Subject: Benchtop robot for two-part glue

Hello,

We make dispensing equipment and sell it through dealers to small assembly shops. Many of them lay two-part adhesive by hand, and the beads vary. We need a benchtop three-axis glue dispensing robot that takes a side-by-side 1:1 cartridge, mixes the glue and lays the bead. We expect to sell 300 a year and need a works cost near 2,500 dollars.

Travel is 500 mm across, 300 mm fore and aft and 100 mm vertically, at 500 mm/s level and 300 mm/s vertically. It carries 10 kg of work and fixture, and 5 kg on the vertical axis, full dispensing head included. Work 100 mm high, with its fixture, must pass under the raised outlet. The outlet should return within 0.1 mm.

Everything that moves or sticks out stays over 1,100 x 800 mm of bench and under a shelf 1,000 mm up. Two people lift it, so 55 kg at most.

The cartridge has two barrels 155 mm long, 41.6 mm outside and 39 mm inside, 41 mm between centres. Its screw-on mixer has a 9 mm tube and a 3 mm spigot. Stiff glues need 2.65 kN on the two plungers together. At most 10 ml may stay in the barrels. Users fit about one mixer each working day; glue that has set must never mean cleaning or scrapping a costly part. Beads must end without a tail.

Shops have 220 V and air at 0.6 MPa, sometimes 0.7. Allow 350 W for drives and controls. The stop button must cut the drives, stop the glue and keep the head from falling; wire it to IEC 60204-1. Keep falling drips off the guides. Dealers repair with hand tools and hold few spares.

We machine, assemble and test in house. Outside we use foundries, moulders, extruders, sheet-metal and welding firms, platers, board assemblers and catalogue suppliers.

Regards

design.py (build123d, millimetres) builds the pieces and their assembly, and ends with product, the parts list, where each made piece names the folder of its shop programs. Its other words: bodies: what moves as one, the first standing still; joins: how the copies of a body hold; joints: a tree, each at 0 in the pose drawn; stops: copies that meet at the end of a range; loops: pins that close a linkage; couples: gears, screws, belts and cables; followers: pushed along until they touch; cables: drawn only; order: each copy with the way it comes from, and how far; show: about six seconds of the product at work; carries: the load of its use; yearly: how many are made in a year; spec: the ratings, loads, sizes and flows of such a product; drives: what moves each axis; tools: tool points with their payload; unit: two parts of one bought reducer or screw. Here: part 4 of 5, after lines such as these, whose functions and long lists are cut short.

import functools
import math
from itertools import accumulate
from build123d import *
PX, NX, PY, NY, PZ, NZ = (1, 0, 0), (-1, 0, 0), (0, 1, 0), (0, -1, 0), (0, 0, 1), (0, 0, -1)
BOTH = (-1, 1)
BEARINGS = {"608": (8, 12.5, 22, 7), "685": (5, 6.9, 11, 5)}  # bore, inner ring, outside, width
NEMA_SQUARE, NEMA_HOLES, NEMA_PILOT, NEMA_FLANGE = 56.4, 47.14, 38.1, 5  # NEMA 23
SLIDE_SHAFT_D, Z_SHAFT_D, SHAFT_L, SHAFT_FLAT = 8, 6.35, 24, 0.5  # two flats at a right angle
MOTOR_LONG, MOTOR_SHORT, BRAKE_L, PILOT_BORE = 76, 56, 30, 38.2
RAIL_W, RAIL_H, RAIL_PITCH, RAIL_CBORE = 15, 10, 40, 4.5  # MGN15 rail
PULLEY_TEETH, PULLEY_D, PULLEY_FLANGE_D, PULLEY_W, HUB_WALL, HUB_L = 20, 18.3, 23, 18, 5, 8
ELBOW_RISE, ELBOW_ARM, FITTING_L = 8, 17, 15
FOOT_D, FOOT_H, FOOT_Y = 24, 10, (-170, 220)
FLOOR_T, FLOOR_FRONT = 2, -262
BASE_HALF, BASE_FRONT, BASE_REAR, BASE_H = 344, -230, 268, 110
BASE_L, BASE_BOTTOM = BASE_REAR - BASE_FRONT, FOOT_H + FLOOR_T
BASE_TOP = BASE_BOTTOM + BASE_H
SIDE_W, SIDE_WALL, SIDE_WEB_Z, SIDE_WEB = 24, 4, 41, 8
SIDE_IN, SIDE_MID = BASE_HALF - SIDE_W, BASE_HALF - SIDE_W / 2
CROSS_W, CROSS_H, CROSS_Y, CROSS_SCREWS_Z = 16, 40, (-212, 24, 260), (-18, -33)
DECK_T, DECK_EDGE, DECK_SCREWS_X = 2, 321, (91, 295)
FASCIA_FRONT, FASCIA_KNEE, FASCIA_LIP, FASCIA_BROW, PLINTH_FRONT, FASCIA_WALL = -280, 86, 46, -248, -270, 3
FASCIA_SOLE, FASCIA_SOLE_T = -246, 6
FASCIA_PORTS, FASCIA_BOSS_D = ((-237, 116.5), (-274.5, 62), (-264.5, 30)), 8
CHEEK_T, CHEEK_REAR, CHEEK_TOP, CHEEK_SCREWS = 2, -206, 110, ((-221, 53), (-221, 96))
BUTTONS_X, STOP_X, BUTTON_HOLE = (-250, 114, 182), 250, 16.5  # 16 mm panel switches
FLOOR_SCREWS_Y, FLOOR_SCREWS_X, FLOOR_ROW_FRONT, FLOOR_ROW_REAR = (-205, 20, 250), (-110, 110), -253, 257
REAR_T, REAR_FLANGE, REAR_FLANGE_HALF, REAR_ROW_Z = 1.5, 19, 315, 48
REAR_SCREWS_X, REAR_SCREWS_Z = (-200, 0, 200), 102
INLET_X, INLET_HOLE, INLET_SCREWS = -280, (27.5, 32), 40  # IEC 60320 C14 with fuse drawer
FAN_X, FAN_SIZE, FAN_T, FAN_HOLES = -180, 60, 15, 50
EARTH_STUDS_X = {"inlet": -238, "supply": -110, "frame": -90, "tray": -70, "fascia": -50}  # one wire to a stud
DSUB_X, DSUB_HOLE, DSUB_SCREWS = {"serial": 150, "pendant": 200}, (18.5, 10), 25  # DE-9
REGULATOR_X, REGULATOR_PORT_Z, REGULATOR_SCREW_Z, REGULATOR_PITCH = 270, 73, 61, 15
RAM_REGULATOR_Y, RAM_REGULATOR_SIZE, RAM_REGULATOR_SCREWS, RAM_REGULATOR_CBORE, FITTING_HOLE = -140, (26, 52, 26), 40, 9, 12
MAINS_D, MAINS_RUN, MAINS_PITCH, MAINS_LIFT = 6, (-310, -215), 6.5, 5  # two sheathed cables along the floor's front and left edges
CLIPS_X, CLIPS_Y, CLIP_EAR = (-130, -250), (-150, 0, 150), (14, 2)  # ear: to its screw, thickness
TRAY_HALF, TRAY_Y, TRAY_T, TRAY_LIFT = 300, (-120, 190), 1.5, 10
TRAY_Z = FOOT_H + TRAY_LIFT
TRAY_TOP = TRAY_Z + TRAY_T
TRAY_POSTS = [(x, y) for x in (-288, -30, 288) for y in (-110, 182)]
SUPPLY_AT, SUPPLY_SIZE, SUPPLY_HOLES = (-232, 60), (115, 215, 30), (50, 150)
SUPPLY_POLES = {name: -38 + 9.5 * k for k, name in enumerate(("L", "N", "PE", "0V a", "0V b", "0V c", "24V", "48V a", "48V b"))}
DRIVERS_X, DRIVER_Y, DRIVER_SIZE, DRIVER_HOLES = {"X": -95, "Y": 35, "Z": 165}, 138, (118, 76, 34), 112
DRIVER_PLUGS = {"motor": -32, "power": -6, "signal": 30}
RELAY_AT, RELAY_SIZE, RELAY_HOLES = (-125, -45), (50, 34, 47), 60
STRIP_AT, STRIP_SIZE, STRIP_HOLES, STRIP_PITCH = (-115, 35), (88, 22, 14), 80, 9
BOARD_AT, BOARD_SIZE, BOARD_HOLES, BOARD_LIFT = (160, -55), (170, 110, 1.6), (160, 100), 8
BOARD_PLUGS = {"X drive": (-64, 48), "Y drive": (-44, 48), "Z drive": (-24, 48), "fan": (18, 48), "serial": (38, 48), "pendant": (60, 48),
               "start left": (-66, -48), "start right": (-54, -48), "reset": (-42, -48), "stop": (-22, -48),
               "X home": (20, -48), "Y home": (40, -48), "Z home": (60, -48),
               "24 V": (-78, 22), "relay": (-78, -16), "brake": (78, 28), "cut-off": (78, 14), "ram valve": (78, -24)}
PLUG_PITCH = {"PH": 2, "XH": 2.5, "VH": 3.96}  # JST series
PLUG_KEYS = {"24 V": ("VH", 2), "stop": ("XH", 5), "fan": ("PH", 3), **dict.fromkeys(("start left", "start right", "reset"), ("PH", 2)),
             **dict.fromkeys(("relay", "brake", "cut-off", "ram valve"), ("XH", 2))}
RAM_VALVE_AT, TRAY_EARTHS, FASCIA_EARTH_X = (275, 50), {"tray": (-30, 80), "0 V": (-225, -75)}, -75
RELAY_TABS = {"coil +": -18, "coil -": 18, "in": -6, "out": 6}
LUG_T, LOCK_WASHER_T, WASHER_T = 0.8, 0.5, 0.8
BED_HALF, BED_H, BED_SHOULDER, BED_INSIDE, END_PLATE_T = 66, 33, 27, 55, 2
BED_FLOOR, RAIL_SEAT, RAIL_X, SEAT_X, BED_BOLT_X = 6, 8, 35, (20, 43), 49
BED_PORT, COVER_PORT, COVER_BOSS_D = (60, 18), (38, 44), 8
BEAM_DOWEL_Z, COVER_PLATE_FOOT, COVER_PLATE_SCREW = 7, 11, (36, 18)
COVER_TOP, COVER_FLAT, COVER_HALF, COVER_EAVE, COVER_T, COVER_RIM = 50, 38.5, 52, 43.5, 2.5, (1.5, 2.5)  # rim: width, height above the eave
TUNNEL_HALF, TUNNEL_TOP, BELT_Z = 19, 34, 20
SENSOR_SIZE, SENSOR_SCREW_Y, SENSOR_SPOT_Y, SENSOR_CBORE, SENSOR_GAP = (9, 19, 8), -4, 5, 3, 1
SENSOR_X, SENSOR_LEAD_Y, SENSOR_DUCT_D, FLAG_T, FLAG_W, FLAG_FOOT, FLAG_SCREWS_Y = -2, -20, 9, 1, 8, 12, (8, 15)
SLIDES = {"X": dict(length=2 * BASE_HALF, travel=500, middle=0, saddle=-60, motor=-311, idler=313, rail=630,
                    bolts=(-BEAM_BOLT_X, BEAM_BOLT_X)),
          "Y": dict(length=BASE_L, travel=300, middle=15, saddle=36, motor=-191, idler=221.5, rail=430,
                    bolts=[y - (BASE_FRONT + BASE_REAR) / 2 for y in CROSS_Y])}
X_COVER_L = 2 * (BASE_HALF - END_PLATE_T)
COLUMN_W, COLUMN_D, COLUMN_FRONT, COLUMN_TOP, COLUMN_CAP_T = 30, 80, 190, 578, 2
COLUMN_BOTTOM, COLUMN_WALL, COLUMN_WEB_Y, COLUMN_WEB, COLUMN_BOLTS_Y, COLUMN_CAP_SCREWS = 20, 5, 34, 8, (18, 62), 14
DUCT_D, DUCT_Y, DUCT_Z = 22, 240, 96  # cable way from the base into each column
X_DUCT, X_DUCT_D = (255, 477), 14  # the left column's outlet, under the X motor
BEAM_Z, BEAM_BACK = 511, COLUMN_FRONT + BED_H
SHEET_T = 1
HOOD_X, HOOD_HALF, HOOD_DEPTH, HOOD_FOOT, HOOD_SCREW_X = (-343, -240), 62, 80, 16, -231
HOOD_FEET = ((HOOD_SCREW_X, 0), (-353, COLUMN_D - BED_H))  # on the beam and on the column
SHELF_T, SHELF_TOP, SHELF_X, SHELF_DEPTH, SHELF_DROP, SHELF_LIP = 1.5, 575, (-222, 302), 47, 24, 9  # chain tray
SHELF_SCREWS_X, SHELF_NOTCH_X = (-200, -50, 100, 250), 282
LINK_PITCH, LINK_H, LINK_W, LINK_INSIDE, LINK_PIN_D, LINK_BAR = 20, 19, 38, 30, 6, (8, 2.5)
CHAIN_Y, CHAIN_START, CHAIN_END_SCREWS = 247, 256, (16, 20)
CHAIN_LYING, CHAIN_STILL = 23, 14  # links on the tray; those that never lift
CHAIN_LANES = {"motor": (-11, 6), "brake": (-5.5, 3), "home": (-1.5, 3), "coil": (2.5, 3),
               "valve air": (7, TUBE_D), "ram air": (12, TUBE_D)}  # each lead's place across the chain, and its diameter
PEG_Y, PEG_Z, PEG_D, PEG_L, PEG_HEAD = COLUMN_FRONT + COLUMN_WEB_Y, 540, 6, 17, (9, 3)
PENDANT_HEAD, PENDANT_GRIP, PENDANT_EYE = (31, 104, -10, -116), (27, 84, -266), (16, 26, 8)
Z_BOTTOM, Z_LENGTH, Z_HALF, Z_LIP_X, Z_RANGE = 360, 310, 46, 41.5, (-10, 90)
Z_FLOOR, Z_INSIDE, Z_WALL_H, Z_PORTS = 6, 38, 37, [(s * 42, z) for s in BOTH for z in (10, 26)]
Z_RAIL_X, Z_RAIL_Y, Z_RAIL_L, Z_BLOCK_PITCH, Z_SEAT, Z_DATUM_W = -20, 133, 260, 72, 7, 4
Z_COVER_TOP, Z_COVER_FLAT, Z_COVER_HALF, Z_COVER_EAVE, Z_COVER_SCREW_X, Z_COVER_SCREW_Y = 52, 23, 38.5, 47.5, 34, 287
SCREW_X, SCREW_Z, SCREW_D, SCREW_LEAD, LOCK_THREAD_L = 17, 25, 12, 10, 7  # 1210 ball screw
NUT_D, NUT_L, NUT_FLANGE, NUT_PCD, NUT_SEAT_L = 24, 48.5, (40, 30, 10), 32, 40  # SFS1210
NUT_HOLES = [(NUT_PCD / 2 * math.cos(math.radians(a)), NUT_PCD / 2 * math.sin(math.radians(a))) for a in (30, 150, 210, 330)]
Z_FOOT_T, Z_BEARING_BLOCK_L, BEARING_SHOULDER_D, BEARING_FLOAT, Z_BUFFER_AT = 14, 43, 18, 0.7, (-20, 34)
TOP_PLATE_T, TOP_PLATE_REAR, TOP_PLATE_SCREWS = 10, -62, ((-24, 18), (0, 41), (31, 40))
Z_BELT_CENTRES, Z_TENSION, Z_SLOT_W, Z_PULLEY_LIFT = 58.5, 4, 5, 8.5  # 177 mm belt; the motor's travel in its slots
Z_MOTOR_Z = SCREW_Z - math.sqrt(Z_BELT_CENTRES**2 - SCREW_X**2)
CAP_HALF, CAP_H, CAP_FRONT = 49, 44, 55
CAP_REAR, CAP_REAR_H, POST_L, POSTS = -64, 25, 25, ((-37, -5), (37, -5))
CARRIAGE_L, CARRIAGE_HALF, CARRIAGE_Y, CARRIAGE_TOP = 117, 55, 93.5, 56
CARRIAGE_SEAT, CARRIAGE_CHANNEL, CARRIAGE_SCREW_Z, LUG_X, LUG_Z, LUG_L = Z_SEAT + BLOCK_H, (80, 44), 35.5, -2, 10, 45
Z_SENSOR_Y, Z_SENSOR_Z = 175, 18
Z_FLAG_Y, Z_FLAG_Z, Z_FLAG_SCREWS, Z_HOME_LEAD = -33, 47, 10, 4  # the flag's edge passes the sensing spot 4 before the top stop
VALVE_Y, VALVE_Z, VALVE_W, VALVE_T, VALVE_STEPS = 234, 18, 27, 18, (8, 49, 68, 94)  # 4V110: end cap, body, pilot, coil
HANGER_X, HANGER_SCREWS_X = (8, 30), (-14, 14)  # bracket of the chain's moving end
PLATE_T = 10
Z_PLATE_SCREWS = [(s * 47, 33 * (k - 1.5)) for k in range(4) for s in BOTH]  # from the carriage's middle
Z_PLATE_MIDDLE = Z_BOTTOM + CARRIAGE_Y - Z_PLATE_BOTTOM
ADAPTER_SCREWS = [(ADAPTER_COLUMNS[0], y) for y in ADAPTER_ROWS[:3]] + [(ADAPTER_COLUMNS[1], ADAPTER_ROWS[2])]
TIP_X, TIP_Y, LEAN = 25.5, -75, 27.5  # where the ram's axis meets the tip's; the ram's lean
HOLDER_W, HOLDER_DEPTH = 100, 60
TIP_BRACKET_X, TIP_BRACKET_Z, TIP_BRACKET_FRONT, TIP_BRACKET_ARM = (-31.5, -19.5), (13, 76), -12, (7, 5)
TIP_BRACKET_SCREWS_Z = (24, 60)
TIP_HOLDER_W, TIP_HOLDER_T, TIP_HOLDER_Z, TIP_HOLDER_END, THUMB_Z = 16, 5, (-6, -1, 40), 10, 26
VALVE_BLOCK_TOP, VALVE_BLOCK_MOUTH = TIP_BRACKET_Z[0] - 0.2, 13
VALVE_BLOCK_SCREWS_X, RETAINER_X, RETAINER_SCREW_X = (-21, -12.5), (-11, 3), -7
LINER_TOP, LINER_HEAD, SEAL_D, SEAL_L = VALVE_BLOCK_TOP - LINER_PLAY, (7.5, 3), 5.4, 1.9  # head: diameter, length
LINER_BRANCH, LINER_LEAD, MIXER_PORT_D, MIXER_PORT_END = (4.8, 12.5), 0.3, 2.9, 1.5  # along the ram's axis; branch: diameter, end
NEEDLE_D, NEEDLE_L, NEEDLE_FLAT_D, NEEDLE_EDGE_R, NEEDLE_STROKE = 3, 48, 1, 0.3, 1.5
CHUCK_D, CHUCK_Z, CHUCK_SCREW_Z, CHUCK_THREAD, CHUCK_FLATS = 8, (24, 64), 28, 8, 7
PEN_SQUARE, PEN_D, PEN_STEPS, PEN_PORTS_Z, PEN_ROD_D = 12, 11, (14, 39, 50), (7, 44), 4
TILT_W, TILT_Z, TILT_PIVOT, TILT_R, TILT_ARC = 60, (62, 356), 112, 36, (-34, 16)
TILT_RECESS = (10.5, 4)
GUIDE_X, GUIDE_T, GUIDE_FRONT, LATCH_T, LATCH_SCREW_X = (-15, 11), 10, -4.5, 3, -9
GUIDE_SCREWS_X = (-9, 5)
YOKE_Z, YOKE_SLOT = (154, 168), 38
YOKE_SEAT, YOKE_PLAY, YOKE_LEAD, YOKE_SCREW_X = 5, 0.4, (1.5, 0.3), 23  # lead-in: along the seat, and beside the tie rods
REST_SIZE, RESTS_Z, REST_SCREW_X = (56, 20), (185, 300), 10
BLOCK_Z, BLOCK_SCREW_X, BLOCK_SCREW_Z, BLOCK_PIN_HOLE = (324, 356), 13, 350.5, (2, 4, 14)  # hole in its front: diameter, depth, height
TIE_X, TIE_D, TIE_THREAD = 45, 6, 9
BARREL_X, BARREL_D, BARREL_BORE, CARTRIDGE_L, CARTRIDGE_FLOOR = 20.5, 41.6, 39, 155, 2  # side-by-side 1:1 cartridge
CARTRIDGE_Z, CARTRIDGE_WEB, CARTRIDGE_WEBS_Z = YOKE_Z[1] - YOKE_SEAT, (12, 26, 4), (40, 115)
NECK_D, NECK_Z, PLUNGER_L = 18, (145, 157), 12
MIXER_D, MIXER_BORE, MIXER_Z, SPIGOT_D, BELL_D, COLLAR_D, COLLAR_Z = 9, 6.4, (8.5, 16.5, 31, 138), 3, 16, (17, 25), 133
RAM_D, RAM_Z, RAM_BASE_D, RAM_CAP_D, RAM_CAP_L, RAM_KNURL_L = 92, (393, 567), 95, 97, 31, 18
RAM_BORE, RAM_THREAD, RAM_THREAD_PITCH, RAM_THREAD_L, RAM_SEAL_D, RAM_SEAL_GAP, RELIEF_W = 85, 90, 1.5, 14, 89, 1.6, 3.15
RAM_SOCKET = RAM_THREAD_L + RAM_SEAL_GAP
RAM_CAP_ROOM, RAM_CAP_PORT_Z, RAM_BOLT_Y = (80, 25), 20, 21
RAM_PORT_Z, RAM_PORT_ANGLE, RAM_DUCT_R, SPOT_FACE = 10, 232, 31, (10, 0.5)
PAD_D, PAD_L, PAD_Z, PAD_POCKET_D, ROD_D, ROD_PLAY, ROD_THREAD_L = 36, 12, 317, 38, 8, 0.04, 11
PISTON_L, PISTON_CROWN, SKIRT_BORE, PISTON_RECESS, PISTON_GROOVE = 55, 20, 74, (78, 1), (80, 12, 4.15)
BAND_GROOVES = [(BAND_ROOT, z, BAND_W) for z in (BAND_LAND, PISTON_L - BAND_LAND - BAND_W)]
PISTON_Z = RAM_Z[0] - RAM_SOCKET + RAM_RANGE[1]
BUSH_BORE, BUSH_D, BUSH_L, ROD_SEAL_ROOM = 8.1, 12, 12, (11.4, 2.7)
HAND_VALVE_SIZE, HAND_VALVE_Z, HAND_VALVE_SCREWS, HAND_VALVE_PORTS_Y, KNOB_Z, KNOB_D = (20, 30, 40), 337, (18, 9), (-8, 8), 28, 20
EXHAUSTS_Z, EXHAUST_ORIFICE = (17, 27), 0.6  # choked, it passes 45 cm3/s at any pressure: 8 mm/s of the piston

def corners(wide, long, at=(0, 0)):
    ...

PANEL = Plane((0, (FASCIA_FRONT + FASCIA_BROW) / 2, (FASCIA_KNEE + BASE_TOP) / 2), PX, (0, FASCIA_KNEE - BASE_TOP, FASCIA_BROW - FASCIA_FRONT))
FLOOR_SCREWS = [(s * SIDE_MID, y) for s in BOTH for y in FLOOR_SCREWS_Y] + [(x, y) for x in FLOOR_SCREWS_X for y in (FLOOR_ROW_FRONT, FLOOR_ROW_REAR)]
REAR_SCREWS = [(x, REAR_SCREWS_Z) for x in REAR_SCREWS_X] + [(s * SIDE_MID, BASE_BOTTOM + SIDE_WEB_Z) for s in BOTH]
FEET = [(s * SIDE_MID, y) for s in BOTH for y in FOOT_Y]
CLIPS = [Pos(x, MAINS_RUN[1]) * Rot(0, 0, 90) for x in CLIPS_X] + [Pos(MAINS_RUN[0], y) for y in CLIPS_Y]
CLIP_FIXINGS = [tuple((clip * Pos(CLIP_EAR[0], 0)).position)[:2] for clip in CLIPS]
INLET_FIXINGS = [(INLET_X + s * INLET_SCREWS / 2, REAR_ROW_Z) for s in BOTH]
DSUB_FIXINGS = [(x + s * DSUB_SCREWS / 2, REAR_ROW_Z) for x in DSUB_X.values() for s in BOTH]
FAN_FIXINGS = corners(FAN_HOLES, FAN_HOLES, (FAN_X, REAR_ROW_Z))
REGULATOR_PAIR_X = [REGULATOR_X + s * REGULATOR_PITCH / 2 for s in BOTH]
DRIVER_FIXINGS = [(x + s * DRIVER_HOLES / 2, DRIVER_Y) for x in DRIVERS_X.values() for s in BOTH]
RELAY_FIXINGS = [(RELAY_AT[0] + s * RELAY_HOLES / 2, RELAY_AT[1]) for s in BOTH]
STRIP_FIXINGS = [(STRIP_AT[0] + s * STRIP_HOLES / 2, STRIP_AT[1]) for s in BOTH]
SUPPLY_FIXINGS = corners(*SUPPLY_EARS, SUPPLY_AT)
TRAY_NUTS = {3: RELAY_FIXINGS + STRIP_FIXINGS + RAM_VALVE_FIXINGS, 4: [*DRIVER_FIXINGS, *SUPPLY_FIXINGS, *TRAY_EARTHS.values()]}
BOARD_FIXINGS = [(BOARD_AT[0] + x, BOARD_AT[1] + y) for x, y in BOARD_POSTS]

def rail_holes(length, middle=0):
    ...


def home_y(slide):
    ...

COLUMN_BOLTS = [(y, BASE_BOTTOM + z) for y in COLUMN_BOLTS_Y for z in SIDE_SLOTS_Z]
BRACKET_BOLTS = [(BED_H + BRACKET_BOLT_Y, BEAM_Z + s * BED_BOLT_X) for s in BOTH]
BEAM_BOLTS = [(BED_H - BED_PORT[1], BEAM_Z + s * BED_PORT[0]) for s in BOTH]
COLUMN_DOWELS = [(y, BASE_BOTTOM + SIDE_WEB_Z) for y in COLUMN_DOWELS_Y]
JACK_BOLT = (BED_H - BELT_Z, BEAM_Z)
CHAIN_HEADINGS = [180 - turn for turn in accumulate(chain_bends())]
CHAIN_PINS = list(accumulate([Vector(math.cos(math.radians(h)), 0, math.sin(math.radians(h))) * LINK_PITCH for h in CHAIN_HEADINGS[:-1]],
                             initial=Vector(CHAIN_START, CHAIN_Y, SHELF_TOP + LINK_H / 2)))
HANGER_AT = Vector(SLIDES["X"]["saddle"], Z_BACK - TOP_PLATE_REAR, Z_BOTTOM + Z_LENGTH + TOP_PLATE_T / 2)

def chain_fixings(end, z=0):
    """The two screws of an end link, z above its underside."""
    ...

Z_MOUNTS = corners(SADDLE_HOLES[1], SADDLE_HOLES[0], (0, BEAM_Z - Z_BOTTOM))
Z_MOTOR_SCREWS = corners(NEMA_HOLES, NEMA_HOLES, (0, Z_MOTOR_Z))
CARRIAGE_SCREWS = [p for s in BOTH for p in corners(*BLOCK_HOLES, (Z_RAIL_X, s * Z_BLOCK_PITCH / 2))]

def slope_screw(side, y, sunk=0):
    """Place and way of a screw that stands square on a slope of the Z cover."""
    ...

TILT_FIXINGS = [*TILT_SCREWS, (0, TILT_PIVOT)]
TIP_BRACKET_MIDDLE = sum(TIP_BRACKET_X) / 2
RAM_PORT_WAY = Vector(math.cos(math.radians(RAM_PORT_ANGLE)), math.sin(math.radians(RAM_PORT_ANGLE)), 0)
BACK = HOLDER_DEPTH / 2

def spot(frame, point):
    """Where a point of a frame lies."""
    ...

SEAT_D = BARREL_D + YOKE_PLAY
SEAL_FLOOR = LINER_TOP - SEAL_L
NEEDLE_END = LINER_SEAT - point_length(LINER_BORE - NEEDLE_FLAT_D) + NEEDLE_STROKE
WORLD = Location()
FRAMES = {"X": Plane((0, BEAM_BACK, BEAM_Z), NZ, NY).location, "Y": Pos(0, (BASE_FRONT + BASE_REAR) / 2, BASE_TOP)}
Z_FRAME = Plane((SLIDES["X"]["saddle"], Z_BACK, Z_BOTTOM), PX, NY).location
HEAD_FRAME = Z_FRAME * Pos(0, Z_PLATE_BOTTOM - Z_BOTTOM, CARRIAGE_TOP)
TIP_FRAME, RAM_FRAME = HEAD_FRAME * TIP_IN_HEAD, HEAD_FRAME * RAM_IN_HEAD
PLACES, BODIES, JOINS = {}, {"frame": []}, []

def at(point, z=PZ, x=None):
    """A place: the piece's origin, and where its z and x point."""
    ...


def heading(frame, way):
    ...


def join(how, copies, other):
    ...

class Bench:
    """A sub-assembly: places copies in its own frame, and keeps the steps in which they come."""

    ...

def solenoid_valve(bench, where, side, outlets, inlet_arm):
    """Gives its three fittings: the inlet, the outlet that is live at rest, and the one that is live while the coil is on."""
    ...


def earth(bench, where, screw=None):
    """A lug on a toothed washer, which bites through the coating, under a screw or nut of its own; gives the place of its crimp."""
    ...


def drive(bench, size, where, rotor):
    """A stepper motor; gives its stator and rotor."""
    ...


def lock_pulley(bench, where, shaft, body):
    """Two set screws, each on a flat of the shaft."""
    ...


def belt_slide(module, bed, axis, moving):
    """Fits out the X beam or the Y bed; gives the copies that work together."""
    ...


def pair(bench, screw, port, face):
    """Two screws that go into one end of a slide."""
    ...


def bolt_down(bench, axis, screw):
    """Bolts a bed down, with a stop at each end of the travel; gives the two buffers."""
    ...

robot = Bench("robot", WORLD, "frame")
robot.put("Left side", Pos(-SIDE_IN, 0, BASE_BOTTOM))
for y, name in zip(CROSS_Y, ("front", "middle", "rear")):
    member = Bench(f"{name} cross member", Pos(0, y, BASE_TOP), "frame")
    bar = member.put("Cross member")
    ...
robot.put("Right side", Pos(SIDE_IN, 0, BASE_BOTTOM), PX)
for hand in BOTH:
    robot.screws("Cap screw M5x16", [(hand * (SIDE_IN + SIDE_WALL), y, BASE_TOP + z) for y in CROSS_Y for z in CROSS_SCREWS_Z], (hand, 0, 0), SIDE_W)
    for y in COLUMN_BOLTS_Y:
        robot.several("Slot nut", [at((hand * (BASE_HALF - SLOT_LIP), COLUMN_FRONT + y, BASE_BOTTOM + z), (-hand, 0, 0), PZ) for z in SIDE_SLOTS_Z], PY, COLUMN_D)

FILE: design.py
FRAME_LUG = earth(robot, at((REAR_SCREWS_X[0], CROSS_Y[1] + CROSS_W / 2, REAR_SCREWS_Z), PY, PX), "Button screw M4x10")

console = Bench("console", WORLD, "frame")
fascia = console.put("Fascia")
FASCIA_LUG = earth(console, Pos(FASCIA_EARTH_X, FLOOR_ROW_FRONT, BASE_BOTTOM + FASCIA_SOLE_T), "Button screw M4x6")
console.frame = PANEL.location
for x, parts in zip((*BUTTONS_X, STOP_X), [("Push button", "Green lens")] * 2 + [("Push button", "Red lens"), ("Stop switch", "Stop mushroom")]):
    console.unit([(name, Pos(x, 0)) for name in parts], PZ)
    console.put("Button nut", at((x, 0, -FASCIA_WALL), NZ), NZ)
join("snap", console.unit([("Mains switch", WORLD), ("Mains rocker", WORLD)], PZ)[:1], fascia)
join("press", [console.put("Switch boot", side=NZ)], "Mains switch-1")
robot.mount(console, NY)
for hand in BOTH:
    robot.put("Fascia cheek", Pos(hand * (BASE_HALF + CHEEK_T / 2), 0), (hand, 0, 0))
    robot.screws("Button screw M4x10", [(hand * (BASE_HALF + CHEEK_T), y, z) for y, z in FASCIA_PORTS + CHEEK_SCREWS], (hand, 0, 0))

# The Y slide
robot.frame = FRAMES["Y"]
y_module = Bench("Y slide", FRAMES["Y"], "frame")
Y_PARTS = belt_slide(y_module, y_module.put("Y bed"), "Y", "table")
robot.mount(y_module, PZ, MOTOR_LONG + 10)
Y_PARTS["buffers"] = bolt_down(robot, "Y", "Button screw M6x16")
Y_END = BASE_L / 2 + END_PLATE_T
robot.put("Rear end plate", Pos(0, Y_END - END_PLATE_T / 2), PY)
pair(robot, "Button screw M5x12", BED_PORT, Y_END)
robot.screws("Cap screw M4x14", [(0, Y_END, BELT_Z)], PY)  # the jack screw: set to 210 N, and then the idler plate is clamped
robot.put("Y cover", side=NY, travel=BASE_L + COLUMN_W)
robot.put("End plate", Pos(0, END_PLATE_T / 2 - Y_END), NY)
pair(robot, "Button screw M5x12", BED_PORT, -Y_END)
for end in BOTH:
    pair(robot, "Button screw M4x10", COVER_PORT, end * Y_END)
robot.frame = WORLD

# Rear panel and electrics
rear = Bench("rear panel", Pos(0, BASE_REAR), "frame")
panel = rear.put("Rear panel")
rear.clinch(4, [(x, FLOOR_ROW_REAR - BASE_REAR, BASE_BOTTOM + REAR_T) for x in FLOOR_SCREWS_X], PZ, panel)
join("press", rear.several("Earth stud", [at((x, REAR_T, REAR_ROW_Z), NY) for x in EARTH_STUDS_X.values()], PY, 15), panel)
STUD_LUGS = {name: earth(rear, at((x, 0, REAR_ROW_Z), NY, PX)) for name, x in EARTH_STUDS_X.items()}
INLET_AT = at((INLET_X, REAR_T, REAR_ROW_Z), PY, NX)
mains_inlet = rear.put("Mains inlet", INLET_AT, PY)
rear.screws("Button screw M3x10", [(x, REAR_T + 4, z) for x, z in INLET_FIXINGS], PY)
rear.several("Nut M3", [at((x, 0, z), NY) for x, z in INLET_FIXINGS], NY)
join("press", [rear.put("Inlet boot", INLET_AT, NY)], mains_inlet)
rear.put("Fan", at((FAN_X, 0, REAR_ROW_Z), NY, PX), NY)
rear.screws("Button screw M4x20", [(x, REAR_T, z) for x, z in FAN_FIXINGS], PY)
rear.several("Nut M4", [at((x, -FAN_T, z), NY) for x, z in FAN_FIXINGS], NY)
rear.several("Dsub socket", [at((x, 0, REAR_ROW_Z), PY, NX) for x in DSUB_X.values()], NY)
rear.screws("Button screw M3x6", [(x, REAR_T, z) for x, z in DSUB_FIXINGS], PY)
rear.put("Filter regulator", Pos(REGULATOR_X, REAR_T, REGULATOR_PORT_Z), PY)
rear.screws("Button screw M4x8", [(x, 0, REGULATOR_SCREW_Z) for x in REGULATOR_PAIR_X], NY)
AIR_OUTLETS = rear.several("Straight fitting", [at((x, REAR_T, REGULATOR_PORT_Z), NY) for x in REGULATOR_PAIR_X], NY, 10)
rear.put("Straight fitting", at((REGULATOR_X - 15, REAR_T + 15, REGULATOR_PORT_Z), NX), NX, 10)
robot.mount(rear, PY)
robot.screws("Button screw M4x10", [(x, BASE_REAR + REAR_T, z) for x, z in REAR_SCREWS], PY)

electrics = Bench("electrics", Pos(0, 0, TRAY_TOP), "frame")
tray = electrics.put("Electrics tray", Pos(0, 0, -TRAY_T))

join("press", electrics.several("Board standoff", [Pos(*p, -TRAY_T) for p in BOARD_FIXINGS], NZ, 12), tray)
for nut_size, nuts in TRAY_NUTS.items():
    electrics.clinch(nut_size, [(*p, -TRAY_T) for p in nuts], NZ, tray)
TRAY_LUGS = {name: earth(electrics, at(p, PZ, NX), "Button screw M4x6") for name, p in TRAY_EARTHS.items()}
power = Bench("supply", electrics.frame * Pos(*SUPPLY_AT), "frame")
power.put("Supply plate")
power.put("Power supply", Pos(0, 0, TRAY_T), PZ)
power.screws("Button screw M4x6", corners(*SUPPLY_HOLES), NZ)
electrics.mount(power, PZ)
electrics.screws("Button screw M4x6", [(*p, TRAY_T) for p in SUPPLY_FIXINGS], PZ)
electrics.several("Stepper driver", [Pos(x, DRIVER_Y) for x in DRIVERS_X.values()], PZ)
electrics.put("Power relay", Pos(*RELAY_AT), PZ)
electrics.put("Terminal strip", Pos(*STRIP_AT), PZ)
electrics.screws("Button screw M4x8", [(*p, 4) for p in DRIVER_FIXINGS], PZ)
electrics.screws("Button screw M3x8", [(*p, 4) for p in RELAY_FIXINGS + STRIP_FIXINGS], PZ)
electrics.put("Control board", Pos(*BOARD_AT, BOARD_LIFT - TRAY_T), PZ)
electrics.screws("Button screw M3x6", [(*p, BOARD_LIFT - TRAY_T + BOARD_SIZE[2]) for p in BOARD_FIXINGS], PZ)
RAM_VALVE_PORTS = solenoid_valve(electrics, Pos(*RAM_VALVE_AT), PZ, ("Port plug", "Throttle elbow"), PY)  # plugged to work as a 3/2 that vents at rest
bottom = Bench("floor", Pos(0, 0, FOOT_H), "frame")
floor_sheet = bottom.put("Floor")
join("press", bottom.several("Tray standoff", [Pos(*p) for p in TRAY_POSTS], NZ, 15), floor_sheet)
bottom.clinch(4, CLIP_FIXINGS, NZ, floor_sheet)
bottom.several("Cable clip", [Pos(0, 0, FLOOR_T) * clip for clip in CLIPS], PZ)
bottom.screws("Button screw M4x8", [(*p, FLOOR_T + CLIP_EAR[1]) for p in CLIP_FIXINGS], PZ)
bottom.mount(electrics, PZ)
bottom.screws("Button screw M4x8", [(*p, TRAY_LIFT + TRAY_T) for p in TRAY_POSTS], PZ)
robot.mount(bottom, NZ, 80)
robot.screws("Button screw M4x8", [(*p, FOOT_H) for p in FLOOR_SCREWS], NZ)
robot.several("Foot", [at((*p, FOOT_H), NZ) for p in FEET], NZ, 12)

# The ram's own regulator sets the glue's pressure; both solenoid valves and the cut-off stay on line air
dosing = Bench("ram regulator", Pos(BASE_HALF, RAM_REGULATOR_Y, BASE_BOTTOM + SIDE_WEB_Z), "frame")
dosing.put("Ram regulator")
DOSING_OUT, DOSING_IN = dosing.several("Straight fitting", [at((0, s * REGULATOR_PITCH / 2, 0), NX) for s in BOTH], NX, 10)
robot.mount(dosing, PX, 30)
robot.frame = dosing.frame
robot.screws("Cap screw M4x25", [(RAM_REGULATOR_SIZE[0] - RAM_REGULATOR_CBORE, s * RAM_REGULATOR_SCREWS / 2, 0) for s in BOTH], PX, RAM_REGULATOR_CBORE)
robot.frame = WORLD

# The portal closes from left to right: column, beam and column go onto their dowels, and the bolts draw them against the beam's milled ends
x_module = Bench("X slide", FRAMES["X"], "frame")
beam = x_module.put("X beam")
for end in BOTH:
    x_module.dowels([(s * BED_PORT[0], end * BASE_HALF, BEAM_DOWEL_Z) for s in BOTH], (0, end, 0), beam)
X_PARTS = belt_slide(x_module, beam, "X", "carriage")


def column_screws(name, bolts, hand):
    robot.screws(name, [(hand * (BASE_HALF + COLUMN_WALL), COLUMN_FRONT + y, z) for y, z in bolts], (hand, 0, 0), COLUMN_W)


for hand, side in zip(BOTH, ("Left", "Right")):
    robot.dowels([(hand * BASE_HALF, COLUMN_FRONT + y, z) for y, z in COLUMN_DOWELS], (hand, 0, 0), f"{side} side-1")
    robot.put(f"{side} column", Pos(hand * BASE_HALF, COLUMN_FRONT), (hand, 0, 0))
    column_screws("Cap screw M6x12", COLUMN_BOLTS, hand)
    join("press", [robot.put("Duct grommet", at((hand * SIDE_IN, DUCT_Y, DUCT_Z), (hand, 0, 0)), (-hand, 0, 0), 32)], f"{side} side-1")
    if side == "Left":
        join("press", [robot.put("Motor grommet", at((-BASE_HALF, *X_DUCT), NX), PX, 10)], "Left column-1")
        robot.mount(x_module, PX, 40)
    column_screws("Cap screw M5x16", BEAM_BOLTS, hand)
join("press", [robot.put("Column grommet", at((BASE_HALF, DUCT_Y, BEAM_Z), PX), NX, 10)], "Right column-1")
for hand in BOTH:
    robot.several("Corner bracket", [Pos(hand * BASE_HALF, BEAM_BACK, z) * Rot(0, 90 + 90 * hand, 0) for _, z in BRACKET_BOLTS], PY)
    column_screws("Cap screw M6x12", BRACKET_BOLTS, hand)
    middle = hand * (BASE_HALF + COLUMN_W / 2)
    robot.put("Column cap", Pos(middle, COLUMN_FRONT, COLUMN_TOP), PZ)
    robot.screws("Button screw M4x10", [(middle + s * COLUMN_CAP_SCREWS / 2, COLUMN_FRONT + COLUMN_WEB_Y, COLUMN_TOP + COLUMN_CAP_T) for s in BOTH], PZ)
column_screws("Cap screw M4x20", [JACK_BOLT], 1)
robot.frame = FRAMES["X"]
X_PARTS["buffers"] = bolt_down(robot, "X", "Black button screw M6x12")
# The cover slides in past the columns' fronts; with one plate off it comes out again, and the beam's joints stay shut
robot.put("X cover", side=NY, travel=X_COVER_L + 2 * COLUMN_W)
for end in BOTH:
    robot.put("Cover plate", Pos(0, end * (BASE_HALF - END_PLATE_T / 2)), PZ, COVER_TOP)
    pair(robot, "Cap screw M4x8", COVER_PLATE_SCREW, end * (BASE_HALF + COLUMN_WALL))
    pair(robot, "Button screw M4x10", COVER_PORT, end * BASE_HALF)
robot.frame = WORLD
robot.put("Motor hood", Pos(0, BEAM_BACK, BEAM_Z), PY, HOOD_DEPTH)
robot.screws("Button screw M4x6", [(x, BEAM_BACK + y + SHEET_T, BEAM_Z + s * BED_BOLT_X) for x, y in HOOD_FEET for s in BOTH], PY)
shelf = Bench("chain tray", WORLD, "frame")
shelf.clinch(3, chain_fixings(0, -SHELF_T), NZ, shelf.put("Chain tray", Pos(0, BEAM_BACK, SHELF_TOP)))
robot.mount(shelf, PY)
robot.screws("Button screw M4x8", [(x, BEAM_BACK + SHELF_T, BEAM_Z + BED_BOLT_X) for x in SHELF_SCREWS_X], PY)

# The deck; toothed washers bond each panel to the earthed middle cross member
robot.several("Deck panel", [Pos(0, 0, BASE_TOP + DECK_T / 2) * Rot(0, turn, 0) for turn in (180, 0)], PZ)
robot.several("Lock washer", [Pos(s * x, CROSS_Y[1], BASE_TOP + DECK_T) for s in BOTH for x in DECK_SCREWS_X], PZ, 5)
robot.screws("Button screw M4x10", [(s * x, y, BASE_TOP + DECK_T + LOCK_WASHER_T * (y == CROSS_Y[1])) for s in BOTH for x in DECK_SCREWS_X for y in CROSS_Y], PZ)

# The Z slide
robot.frame, robot.body = Z_FRAME, "carriage"
robot.put("Z housing", side=PZ)
robot.screws("Button screw M5x16", [(*p, Z_FLOOR) for p in Z_MOUNTS], PZ)
robot.put("Z rail", Pos(Z_RAIL_X, Z_RAIL_Y, Z_SEAT), PZ)
robot.screws("Cap screw M3x12", [(Z_RAIL_X, y, Z_SEAT + RAIL_H - RAIL_CBORE) for y in rail_holes(Z_RAIL_L, Z_RAIL_Y)], PZ, 5)
for end in BOTH:
    robot.put("Guide block", Pos(Z_RAIL_X, CARRIAGE_Y + end * Z_BLOCK_PITCH / 2, Z_SEAT), PY, Z_LENGTH, "head")
Z_SENSOR_AT = at((-Z_HALF, Z_SENSOR_Y, Z_SENSOR_Z), NX, NZ)
robot.put("Home sensor", Z_SENSOR_AT, NX)
robot.screws("Cap screw M3x10", [spot(Z_SENSOR_AT, (0, SENSOR_SCREW_Y, SENSOR_SIZE[2] - SENSOR_CBORE))], NX, SENSOR_CBORE)


def on_screw(y):
    return at((SCREW_X, y, SCREW_Z), PY, PX)


NUT_Y, BEARING_W = CARRIAGE_Y - CARRIAGE_L / 2, BEARINGS["608"][3]
lift = Bench("Z carriage", Z_FRAME, "head")
lift.put("Z carriage", Pos(0, CARRIAGE_Y))
lift.unit([("Ball nut", on_screw(NUT_Y)), ("Ball screw", on_screw(0), "Z screw")], NY, Z_LENGTH + 10)
lift.screws("Cap screw M4x20", [(SCREW_X + x, NUT_Y - NUT_FLANGE[2], SCREW_Z + z) for x, z in NUT_HOLES], NY)
lift.put("Z flag", Pos(-CARRIAGE_HALF, CARRIAGE_Y + Z_FLAG_Y), NX)
lift.screws("Button screw M3x6", [(-CARRIAGE_HALF - FLAG_T, CARRIAGE_Y + Z_FLAG_Y + s * Z_FLAG_SCREWS / 2, Z_FLAG_Z) for s in BOTH], NX)
robot.mount(lift, PZ)
robot.screws("Cap screw M3x16", [(x, CARRIAGE_Y + y, CARRIAGE_SCREW_Z) for x, y in CARRIAGE_SCREWS], PZ, 10, "head")

upper = Bench("fixed bearing", Z_FRAME, "carriage")
upper.put("Z bearing block", Pos(0, Z_LENGTH))
Z_TOP_BUFFER = upper.put("Z buffer", at((Z_BUFFER_AT[0], Z_LENGTH - Z_BEARING_BLOCK_L, Z_BUFFER_AT[1]), NY), NY)
for k in (2, 1):
    upper.bearing("608", on_screw(Z_LENGTH - k * BEARING_W), "Z screw", "carriage", PY)
robot.mount(upper, PY, 110)
robot.put("Bearing locknut", on_screw(Z_LENGTH), PY, body="Z screw")
join("press", robot.bearing("608", on_screw(-BEARING_W), "Z screw", "carriage", NY)[:1], "Ball screw-1")
lower = Bench("Z foot", Z_FRAME, "carriage")
lower.put("Z foot")
Z_LOW_BUFFER = lower.put("Z buffer", at((Z_BUFFER_AT[0], 0, Z_BUFFER_AT[1]), PY), PY)
robot.mount(lower, NY, 40)
robot.screws("Cap screw M4x25", [(x, -Z_FOOT_T, z) for x, z in Z_PORTS], NY)

Z_MOTOR_AT, TOP_PLATE_TOP = at((0, Z_LENGTH, Z_MOTOR_Z), PY, PZ), Z_LENGTH + TOP_PLATE_T
crown = Bench("Z motor", Z_FRAME, "carriage")
crown.put("Z top plate", Pos(0, Z_LENGTH))
Z_MOTOR = drive(crown, "Z", Z_MOTOR_AT, "Z rotor")
crown.several("Washer", [at((x, TOP_PLATE_TOP, z), PY) for x, z in Z_MOTOR_SCREWS], PY, 5)
crown.screws("Cap screw M4x16", [(x, TOP_PLATE_TOP + WASHER_T, z) for x, z in Z_MOTOR_SCREWS], PY)
robot.mount(crown, PY, 130)
# The belt is laid round both loose pulleys, and the three go onto the shafts together; the motor is then drawn back in its slots
Z_HUBS = {"Z rotor": Z_MOTOR_AT * Pos(0, 0, Z_PULLEY_LIFT), "Z screw": on_screw(Z_LENGTH + Z_PULLEY_LIFT)}
Z_BELT_ACROSS = Vector(SCREW_X, 0, SCREW_Z - Z_MOTOR_Z).cross(Vector(PY))
z_stage = Bench("Z belt stage", Z_FRAME, "carriage")
Z_PULLEYS = z_stage.step([z_stage.place("Z pulley", hub, body) for body, hub in Z_HUBS.items()])
z_stage.put("Z belt", at((0, Z_LENGTH + Z_PULLEY_LIFT + HUB_L + PULLEY_W / 2, Z_MOTOR_Z), PY, Z_BELT_ACROSS), in_place="wound")
robot.mount(z_stage, PY, 40)
for body, hub in Z_HUBS.items():
    lock_pulley(robot, hub, Z_SHAFT_D, body)
robot.screws("Cap screw M4x20", [(x, TOP_PLATE_TOP, z) for x, z in (*Z_PORTS, *TOP_PLATE_SCREWS)], PY)
robot.put("Z cover", side=PZ)
for hand in BOTH:
    for y in (-Z_FOOT_T / 2, Z_COVER_SCREW_Y):
        points, way = slope_screw(hand, y)
        robot.screws("Button screw M3x8", points, -way)
robot.several("Cap post", [at((x, TOP_PLATE_TOP, z), PY) for x, z in POSTS], PY)
CUT_OFF_PORTS = solenoid_valve(robot, at((Z_HALF, VALVE_Y, VALVE_Z), PX, NZ), PX, ["Straight fitting"] * 2, (0, 0.2, 1))
robot.frame = Pos(HANGER_AT)
hanger = Bench("chain bracket", WORLD, "carriage")
hanger.clinch(3, chain_fixings(-1, -SHELF_T), NZ, hanger.put("Chain bracket", Pos(HANGER_AT)))
robot.mount(hanger, PY)
robot.screws("Button screw M4x8", [(x, SHELF_T, 0) for x in HANGER_SCREWS_X], PY)
robot.frame = Z_FRAME
robot.put("Z cap", at((0, TOP_PLATE_TOP + POST_L + SHEET_T, 0), PY, PX), PY, CAP_H + 5)
robot.screws("Button screw M4x8", [(x, TOP_PLATE_TOP + POST_L + SHEET_T, z) for x, z in POSTS], PY)

robot.frame = WORLD
CHAIN_BODIES = ["frame" if k < CHAIN_STILL else f"link {k + 1}" for k in range(len(CHAIN_PINS) - 1)]
CHAIN_PLACES = [Pos(pin) * Rot(0, -turn, 0) for pin, turn in zip(CHAIN_PINS, CHAIN_HEADINGS)]
links = [robot.put("Chain fixed end", Pos(CHAIN_PINS[0] + (LINK_PITCH, 0, 0)) * Rot(0, 0, 180), PZ, body="frame")]
for body, where in zip(CHAIN_BODIES, CHAIN_PLACES):
    links.append(robot.put("Chain link", where, body=body, in_place="opened"))
    if body == "frame":
        join("linked", links[-1:], links[-2])
links.append(robot.put("Chain moving end", CHAIN_PLACES[-1], in_place="opened"))
for body, end in (("frame", 0), ("carriage", -1)):
    robot.screws("Button screw M3x6", chain_fixings(end, LINK_BAR[1]), PZ, body=body)
    join("press", [robot.put("Strain relief", Pos(CHAIN_PINS[end]), PX, 15, body)], links[end])

# The head's plates
robot.frame, robot.body = HEAD_FRAME, "head"
robot.put("Z plate", side=PZ)
for name, points in (("Bright cap screw M5x16", Z_PLATE_SCREWS[:2]), ("Cap screw M5x16", Z_PLATE_SCREWS[2:])):
    robot.screws(name, [(x, Z_PLATE_MIDDLE + y, PLATE_T - 5) for x, y in points], PZ, 5)
robot.put("Adapter plate", Pos(0, 0, PLATE_T), PZ)
for name, points in (("Cap screw M5x14", ADAPTER_SCREWS[:3]), ("Bright cap screw M5x14", ADAPTER_SCREWS[3:])):
    robot.screws(name, [(*p, 2 * PLATE_T - 5) for p in points], PZ, 5)

# The cut-off valve
nozzle = Bench("nozzle", TIP_FRAME, "head")
nozzle.put("Tip holder")
nozzle.put("Tip", side=PZ, travel=30)
nozzle.put("Valve block", side=PZ)
nozzle.screws("Cap screw M3x8", [(x, 0, TIP_HOLDER_Z[0] + 3) for x in VALVE_BLOCK_SCREWS_X], NZ, 3)
LINER = nozzle.put("Valve liner", side=PZ)
nozzle.put("Needle seal", Pos(0, 0, (SEAL_FLOOR + LINER_TOP - LINER_LEAD) / 2), PZ, 6)
nozzle.put("Seal retainer", Pos(0, 0, VALVE_BLOCK_TOP), PZ)
nozzle.screws("Button screw M3x6", [(RETAINER_SCREW_X, 0, VALVE_BLOCK_TOP + SHEET_T)], PZ)
nozzle.put("Needle", Pos(0, 0, NEEDLE_END), PZ, body="needle")
cut_off = Bench("cut-off valve", TIP_FRAME, "head")
cut_off.put("Tip bracket")
PEN = cut_off.unit([("Pen cylinder", Pos(0, 0, TIP_BRACKET_Z[1])), ("Pen rod", Pos(0, 0, TIP_BRACKET_Z[1]), "needle")], PZ)
PEN_ELBOWS = cut_off.several("Black elbow", [at((-PEN_SQUARE / 2 - 1, 0, TIP_BRACKET_Z[1] + z), NX, (0, lean, 1)) for z, lean in zip(PEN_PORTS_Z, (-0.4, 0))], NX, 8)
cut_off.put("Rod locknut", Pos(0, 0, CHUCK_Z[1]), NZ, 15, "needle")
cut_off.put("Needle holder", side=NZ, body="needle")
cut_off.mount(nozzle, NZ, 40)
cut_off.put("Thumb screw", at((TIP_BRACKET_X[0], 0, THUMB_Z), NX), NX, 15)
cut_off.screws("Cap screw M3x4", [(0, -NEEDLE_D / 2 - 4, CHUCK_SCREW_Z)], NY, body="needle")

# The cartridge holder
robot.frame = RAM_FRAME
holder = Bench("cartridge holder", RAM_FRAME, "head")
holder.put("Tilt plate", Pos(0, BACK))
holder.put("Yoke", Pos(0, 0, YOKE_Z[0]), NY)
holder.screws("Cap screw M4x12", [(s * YOKE_SCREW_X, BACK + PLATE_T - 5, sum(YOKE_Z) / 2 - 1) for s in BOTH], PY, 5)
holder.put("Mixer guide", Pos(0, 0, TILT_Z[0]), NY)
holder.screws("Cap screw M3x12", [(x, BACK + PLATE_T - 4, TILT_Z[0] + GUIDE_T / 2) for x in GUIDE_SCREWS_X], PY, 4)
holder.several("Back rest", [Pos(0, 0, z) for z in RESTS_Z], NY)
holder.screws("Cap screw M4x12", [(s * REST_SCREW_X, SEAT_D / 2 + 5, z) for s in BOTH for z in RESTS_Z], NY, 5)

ram = Bench("ram", RAM_FRAME, "head")
ram_base = ram.put("Ram base", Pos(0, 0, BLOCK_Z[1]))
ram.several("Rod seal", [Pos(s * BARREL_X, 0, BLOCK_Z[1] + BUSH_L + ROD_SEAL_ROOM[1] / 2) for s in BOTH], NZ, 20)
join("press", ram.several("Rod bush", [Pos(s * BARREL_X, 0, BLOCK_Z[1]) for s in BOTH], NZ, 20), ram_base)
ram.put("Ram block", Pos(0, 0, BLOCK_Z[0]), NZ)
ram.screws("Cap screw M6x30", [(0, s * RAM_BOLT_Y, BLOCK_Z[0] + 14) for s in BOTH], NZ, 14)
piston = Bench("piston", RAM_FRAME, "piston")
piston.put("Ram piston", Pos(0, 0, PISTON_Z))
piston.put("Piston seal", Pos(0, 0, PISTON_Z + PISTON_GROOVE[1] + PISTON_GROOVE[2] / 2), NZ, PISTON_CROWN)
for (_, z, _), way in zip(BAND_GROOVES, (NZ, PZ)):
    piston.put("Wear band", Pos(0, 0, PISTON_Z + z + 0.05), way, 10)
piston.several("Push rod", [Pos(s * BARREL_X, 0, PAD_Z + PAD_L) for s in BOTH], NZ, 15)
ram.mount(piston, PZ, 90)
PADS = ram.several("Push pad", [Pos(s * BARREL_X, 0, PAD_Z) for s in BOTH], NZ, 20, "piston")
ram.put("Barrel seal", Pos(0, 0, RAM_Z[0] - RAM_SOCKET + RAM_SEAL_GAP / 2), PZ, 200)
ram.put("Ram barrel", Pos(0, 0, sum(RAM_Z) / 2), PZ, 200)
ram.put("Barrel seal", Pos(0, 0, RAM_Z[1] + RAM_SOCKET - RAM_SEAL_GAP / 2), PZ, 10)
ram.put("Ram cap", Pos(0, 0, RAM_Z[1]), PZ, 20)
RAM_ELBOWS = [ram.put("Grey elbow", at(way * (d / 2 - SPOT_FACE[1]) + (0, 0, z), way, arm), way, 8) for way, d, z, arm in (
    (RAM_PORT_WAY, RAM_BASE_D, BLOCK_Z[1] + RAM_PORT_Z, Vector(PZ).cross(RAM_PORT_WAY) + PZ),
    (Vector(PY), RAM_CAP_D, RAM_Z[1] + RAM_CAP_PORT_Z, NZ))]
HAND_VALVE_AT = Pos(HOLDER_W / 2, 0, HAND_VALVE_Z)
valve_w, valve_deep, valve_h = HAND_VALVE_SIZE
ram.unit([("Hand valve", HAND_VALVE_AT), ("Hand valve knob", HAND_VALVE_AT * at((valve_w / 2 + 2, -valve_deep / 2, KNOB_Z), NY))], PX)
ram.screws("Cap screw M3x25", [spot(HAND_VALVE_AT, (valve_w, s * HAND_VALVE_SCREWS[0] / 2, HAND_VALVE_SCREWS[1])) for s in BOTH], PX)
HAND_OUTLETS = ram.several("Grey elbow", [HAND_VALVE_AT * at((valve_w / 2, y, valve_h), PZ, arm) for y, arm in zip(HAND_VALVE_PORTS_Y, ((-0.5, -1, 0), (0.75, -1, 0)))], PZ, 8)
HAND_INLET = ram.put("Grey elbow", HAND_VALVE_AT * at((valve_w / 2 + 3, 0, 0), NZ, (0.5, 1, 0)), NZ, 8)
ram.several("Exhaust throttle", [HAND_VALVE_AT * at((valve_w / 2, valve_deep / 2, z), PY, PX) for z in EXHAUSTS_Z], PY, 8)
ram.several("Tie rod", [Pos(s * TIE_X, 0, YOKE_Z[1]) for s in BOTH], NZ, 15)

robot.mount(holder, NY, 80)
robot.screws("Pan screw M5x14", [(x, BACK + TILT_RECESS[1], z) for x, z in TILT_FIXINGS], NY, TILT_RECESS[1])
refill = Bench("cartridge", RAM_FRAME, "head")

PLUNGER_BODIES = ("resin plunger", "hardener plunger")
_, *PLUNGERS = refill.unit([("Cartridge", Pos(0, 0, CARTRIDGE_Z)), *[("Cartridge plunger", Pos(s * BARREL_X, 0, PAD_Z), body) for s, body in zip(BOTH, PLUNGER_BODIES)]])
MIXER, _ = refill.unit([("Mixer", WORLD), ("Mixer elements", Pos(0, 0, MIXER_Z[2]))], NZ, 10)
refill.put("Mixer collar", side=NZ, travel=NECK_Z[1])
robot.mount(refill, path=[(0, 0, YOKE_SEAT + 0.5), (0, -80, 0)])
robot.put("Mixer keeper", Pos(0, GUIDE_FRONT, TILT_Z[0]), NY)
robot.screws("Cap screw M4x10", [(LATCH_SCREW_X, GUIDE_FRONT - LATCH_T, TILT_Z[0] + GUIDE_T / 2)], NY)
robot.mount(ram, PZ, 60)
robot.screws("Cap screw M4x16", [(s * TIE_X, 0, YOKE_Z[0] + 4) for s in BOTH], NZ, 4)
robot.screws("Cap screw M4x65", [(s * BLOCK_SCREW_X, 4 - BACK, BLOCK_SCREW_Z) for s in BOTH], NY, 4)
robot.mount(cut_off, path=[(0, 0, -12), (0, -80, 0)])
join("press", [MIXER], LINER)
robot.frame = HEAD_FRAME
robot.screws("Cap screw M4x20", [(TIP_X + TIP_BRACKET_MIDDLE, TIP_Y + z, PLATE_T) for z in TIP_BRACKET_SCREWS_Z], NZ)

# The teach pendant
robot.frame, robot.body = WORLD, "frame"
PEG_AT = Vector(BASE_HALF + COLUMN_W, PEG_Y, PEG_Z)
PENDANT_LEAD = PEG_AT + (6, -26, PENDANT_GRIP[2] - 27)
FERRITE_AT = PENDANT_LEAD + (0, 0, -63)
peg = robot.put("Pendant peg", at(PEG_AT, PX), PX, 12)
join("rests", [robot.put("Pendant", Pos(PEG_AT), path=[(0, 0, 2), (30, 0, 0)])], peg)
robot.put("Ferrite", Pos(FERRITE_AT), PX)
join("press", [robot.put("Pendant plug", at((DSUB_X["pendant"], BASE_REAR, REAR_ROW_Z), PY, NX), PY)], "Dsub socket-2")


# ---------------------------------------------------------------- Harness and air lines

def laid(body, d, *points):
    """A run through corner points, each rounded to a radius of 3.5 diameters."""
    points = [Vector(p) for p in points]
    ways = [(b - a).normalized() for a, b in zip(points, points[1:])]
    run = [(points[0], ways[0])]
    for k, (before, after) in enumerate(zip(ways, ways[1:]), 1):
        room = [(points[n] - points[k]).length * (0.9 if n in (0, len(ways)) else 0.48) for n in (k - 1, k + 1)]
        lead = min(3.5 * d * math.tan(math.radians(before.get_angle(after)) / 2), *room)
        run += [(points[k] - before * lead, before), (points[k] + after * lead, after)] * (lead > 0.2)
    return [[body, tuple(p), tuple(way)] for p, way in run + [(points[-1], ways[-1])]]


def hung(body, frame, *stations):
    """Points of a line that hangs free, each with its direction."""
    return [[body, tuple(spot(frame, p)), heading(frame, Vector(way).normalized())] for p, way in stations]


def cable(d, finish, *runs):
    return {"d": d, "finish": finish, "through": sum(runs, [])}


def mouth(copy, out=0):
    """A point on the axis of a fitting's tube socket."""
    name, _, number = copy.rpartition("-")
    return spot(PLACES[name][int(number) - 1], (ELBOW_ARM + out, 0, ELBOW_RISE) if "elbow" in name else (0, 0, FITTING_L + out))


def pushed_in(body, copy, way):
    """A tube's end in a fitting: way 1 leaves it, -1 enters."""
    return hung(body, WORLD, *[(mouth(copy, out), (mouth(copy, 1) - mouth(copy)) * way) for out in (-8, 1)[::way]])


def level(point, z):
    return Vector(point.X, point.Y, z)


def plug(name):
    return Vector(BOARD_PLUGS[name]) + (*BOARD_AT, TRAY_Z + BOARD_LIFT + BOARD_SIZE[2] + 1)


def outer_pole(name):
    """From the middle of a two-wire plug to either wire."""
    series, poles = PLUG_KEYS[name]
    return PLUG_PITCH[series] * (poles - 1) / 2


def supply_pole(name):
    return Vector(SUPPLY_AT[0] + SUPPLY_POLES[name], SUPPLY_AT[1] - SUPPLY_SIZE[1] / 2 + 8, TRAY_TOP + TRAY_T + 14)


def strip_pole(k, side):
    return Vector(STRIP_AT[0] + (k - 3.5) * STRIP_PITCH, STRIP_AT[1] + 6 * side, TRAY_TOP + STRIP_SIZE[2])


def relay_tab(name):
    return Vector(RELAY_AT[0] + RELAY_TABS[name], RELAY_AT[1], TRAY_TOP + RELAY_SIZE[2])


def driver_plug(axis, name, out=0):
    return Vector(DRIVERS_X[axis] + DRIVER_PLUGS[name], DRIVER_Y - DRIVER_SIZE[1] / 2 - 10 - out, TRAY_TOP + 16)


def wire(d, finish, *points):
    return cable(d, finish, laid("frame", d, *points))


def bridge(d, finish, start, end, z):
    """A wire between two terminals that face up."""
    return wire(d, finish, start, level(start, z), level(end, z), end)


def from_board(name, z):
    return plug(name), level(plug(name), z)


def up_column(hand, across, high):
    """Corners of a lead's way from the base through a column to the back of the beam."""
    y, riser = DUCT_Y + across, hand * (BASE_HALF + COLUMN_W / 2 + 2 - 0.9 * high)
    return [(hand * (SIDE_IN - 35), y, DUCT_Z + high), (riser, y, DUCT_Z + high), (riser, y, BEAM_Z - high)]


def to_carriage(name, across, high, *start):
    """From the base up the right column and through the drag chain, in its own lane."""
    lane, d = CHAIN_LANES[name]
    x, y = SHELF_NOTCH_X + 16, CHAIN_Y + lane
    fixed = laid("frame", d, *start, *up_column(1, across, high), (x, DUCT_Y + across, BEAM_Z - high), (x, y, CHAIN_PINS[0].Z),
                 CHAIN_PINS[CHAIN_STILL - 1] + (0, lane, 0))
    return fixed + [point for k in range(CHAIN_STILL, len(CHAIN_BODIES)) for point in hung(CHAIN_BODIES[k], CHAIN_PLACES[k], ((LINK_PITCH / 2, lane, 0), PX))]


def off_chain(name, x, *points):
    lane, d = CHAIN_LANES[name]
    start = CHAIN_PINS[-1] + (LINK_PITCH, lane, 0)
    return laid("carriage", d, start, (x, start.Y, start.Z), *points)


def mains_run(side, y):
    """A mains cable's way from a pair of the rocker's tabs, down to the floor and through its clips to y."""
    (x, front), z = (v + side * MAINS_PITCH / 2 for v in MAINS_RUN), BASE_BOTTOM + MAINS_LIFT
    tabs, turn = (PANEL.from_local_coords((0, 6 * side, behind)) for behind in (-27, -62))
    return tabs, turn, (CLIPS_X[0] + 30, front, z), (x, front, z), (x, y, z)


def from_stud(name, y, z):
    """An earth wire's way from its stud, forward to y and up to z."""
    lug = STUD_LUGS[name]
    return lug, (lug.X, lug.Y - 22, lug.Z), (lug.X, y, z)


BLACK, GREY, RED, EARTH, AIR, SLEEVE = "black rubber", "grey plastic", "red plastic", "#9ab020 plastic", "#d2d2d8 plastic", "#b4b4bc plastic"
INLET_TABS_Y = BASE_REAR + REAR_T - 28
SUPPLY_MAINS = (supply_pole("L") + supply_pole("N")) / 2 + (0, -4, 4)
SLEEVE_RUN = [("carriage", (4, 92, 604), (0.35, -0.35, -1)), ("carriage", (11, 86, 555), (0, -0.1, -1)), ("head", (-9, 56, 428), (-0.37, -0.25, -1)),
              ("head", (-25, 47, 392), (-0.5, -0.25, -1))]
MOTOR_SOCKETS = {axis: spot(FRAMES[axis], (0, slide["motor"] + NEMA_SQUARE / 2 + 6, 7 - MOTOR_LONG)) for axis, slide in SLIDES.items()}
Z_MOTOR_SOCKET, Z_BRAKE_SOCKET = (spot(Z_FRAME * Z_MOTOR_AT, p) for p in ((0, NEMA_SQUARE / 2 + 6, 7 - MOTOR_SHORT), (0, 31, -MOTOR_SHORT - 10)))


def home_lead(axis, behind):
    """From behind the bed through its floor to the home sensor."""
    y, z = home_y(SLIDES[axis]), BED_FLOOR + SENSOR_SIZE[2] / 2 + 1
    return [spot(FRAMES[axis], (SENSOR_X, *p)) for p in ((y + SENSOR_LEAD_Y, -behind), (y + SENSOR_LEAD_Y, z), (y - SENSOR_SIZE[1] / 2, z))]


def sleeved(shift=0):
    """The way of the sleeve from the cut-off's valve down to the head, or of a tube that lies in it beside its middle."""
    return [point for body, p, way in SLEEVE_RUN for point in hung(body, Pos(shift, 0), (p, way))]


CABLES = [
    # mains: sheathed two-core cables, inlet to rocker and rocker to supply, stripped only inside the boots and under the supply's cover
    wire(MAINS_D, BLACK, *mains_run(-1, 172), (MAINS_RUN[0], 185, REAR_ROW_Z - 3), (INLET_X, 205, REAR_ROW_Z - 3), (INLET_X, INLET_TABS_Y + 8, REAR_ROW_Z - 3)),

    wire(MAINS_D, BLACK, *mains_run(1, -132), (MAINS_RUN[0] + MAINS_PITCH / 2, -105, SUPPLY_MAINS.Z), SUPPLY_MAINS - (0, 32, 0), SUPPLY_MAINS),
    # earth: one wire to each lug; the inlet's is alone on its stud, and 0 V is bonded to the tray
    wire(2.5, EARTH, (INLET_X, INLET_TABS_Y, REAR_ROW_Z + 7), (INLET_X, 215, REAR_ROW_Z + 7), STUD_LUGS["inlet"] - (0, 52, 0), STUD_LUGS["inlet"]),
    wire(2.5, EARTH, *from_stud("supply", 190, 60), (supply_pole("PE").X, 150, 60), level(supply_pole("PE"), 60), supply_pole("PE")),
    wire(2.5, EARTH, *from_stud("frame", 170, 64), FRAME_LUG + (0, 50, 0), FRAME_LUG),
    wire(2.5, EARTH, *from_stud("tray", 190, 60), (TRAY_LUGS["tray"].X, 170, 60), (TRAY_LUGS["tray"].X, 110, 40), level(TRAY_LUGS["tray"], 40), TRAY_LUGS["tray"]),
    wire(2.5, EARTH, *from_stud("fascia", 200, 60), (-25, 185, 50), (-25, 150, 30), (-25, -100, 30), (FASCIA_LUG.X, -140, 36), level(FASCIA_LUG, 36), FASCIA_LUG),
    bridge(2.5, EARTH, supply_pole("0V a"), TRAY_LUGS["0 V"], 56),
    # poles 0 to 3 of the strip are 0 V, pole 4 feeds the board with 24 V, poles 5 to 7 lie behind the relay and feed the drivers with 48 V
    bridge(3, BLACK, supply_pole("0V c"), strip_pole(0, -1), 63),
    bridge(3, RED, supply_pole("24V"), strip_pole(4, -1), 59),
    bridge(3, RED, supply_pole("48V b"), relay_tab("in"), 86),
    wire(3, RED, relay_tab("out"), level(relay_tab("out"), 86), (-110, -5, 86), (-110, -5, 52), level(strip_pole(5, -1), 52), strip_pole(5, -1)),
    *[bridge(2, colour, plug(name) + (0, s * outer_pole(name), 0), end, z)
      for name, ends, z in (("24 V", (strip_pole(4, 1), strip_pole(3, -1)), 68), ("relay", (relay_tab("coil +"), relay_tab("coil -")), 78))
      for s, colour, end in zip(BOTH, (RED, BLACK), ends)],
    *[wire(2.5, colour, strip_pole(pole, 1), level(strip_pole(pole, 1), z + 1.5 * s), level(driver_plug(axis, "power", 30), z + 1.5 * s) + (2.5 * s, 0, 0),
           *[driver_plug(axis, "power", out) + (2.5 * s, 0, 0) for out in (12, 0)])
      for k, (axis, z) in enumerate(zip("XYZ", (56, 62, 68))) for s, colour, pole in zip(BOTH, (BLACK, RED), (k + 1, k + 5))],
    # step lines, panel, fan, sockets and ram valve
    *[wire(3.5, GREY, *from_board(f"{axis} drive", z), level(driver_plug(axis, "signal", out), z), driver_plug(axis, "signal", 14), driver_plug(axis, "signal"))
      for axis, z, out in (("X", 48, 36), ("Y", 48, 36), ("Z", 54, 52))],
    *[wire(1.5, GREY, *[p + (s * outer_pole(name), 0, 0) for p in (*from_board(name, z + s), Vector(plug(name).X, y, z + s))], (x + 3 * s, y, z + s),
           (x + 3 * s, -185, z + s), *[PANEL.from_local_coords((x + 3 * s, 0, behind)) for behind in (-58, -36)])
      for name, x, y, z in zip(("start left", "start right", "reset", "stop"), (*BUTTONS_X, STOP_X), (-122, -150, -133, -127), (42, 66, 70, 74)) for s in BOTH],
    wire(3, BLACK, *from_board("fan", 70), (plug("fan").X, 205, 70), (FAN_X + 50, 205, 70), (FAN_X + 50, BASE_REAR - 12, 60), (FAN_X + FAN_SIZE / 2, BASE_REAR - 12, 60)),
    *[wire(4, GREY, *from_board(name, 72), (plug(name).X, 185, 72), (x, 225, REAR_ROW_Z), (x, BASE_REAR - 10, REAR_ROW_Z)) for name, x in DSUB_X.items()],
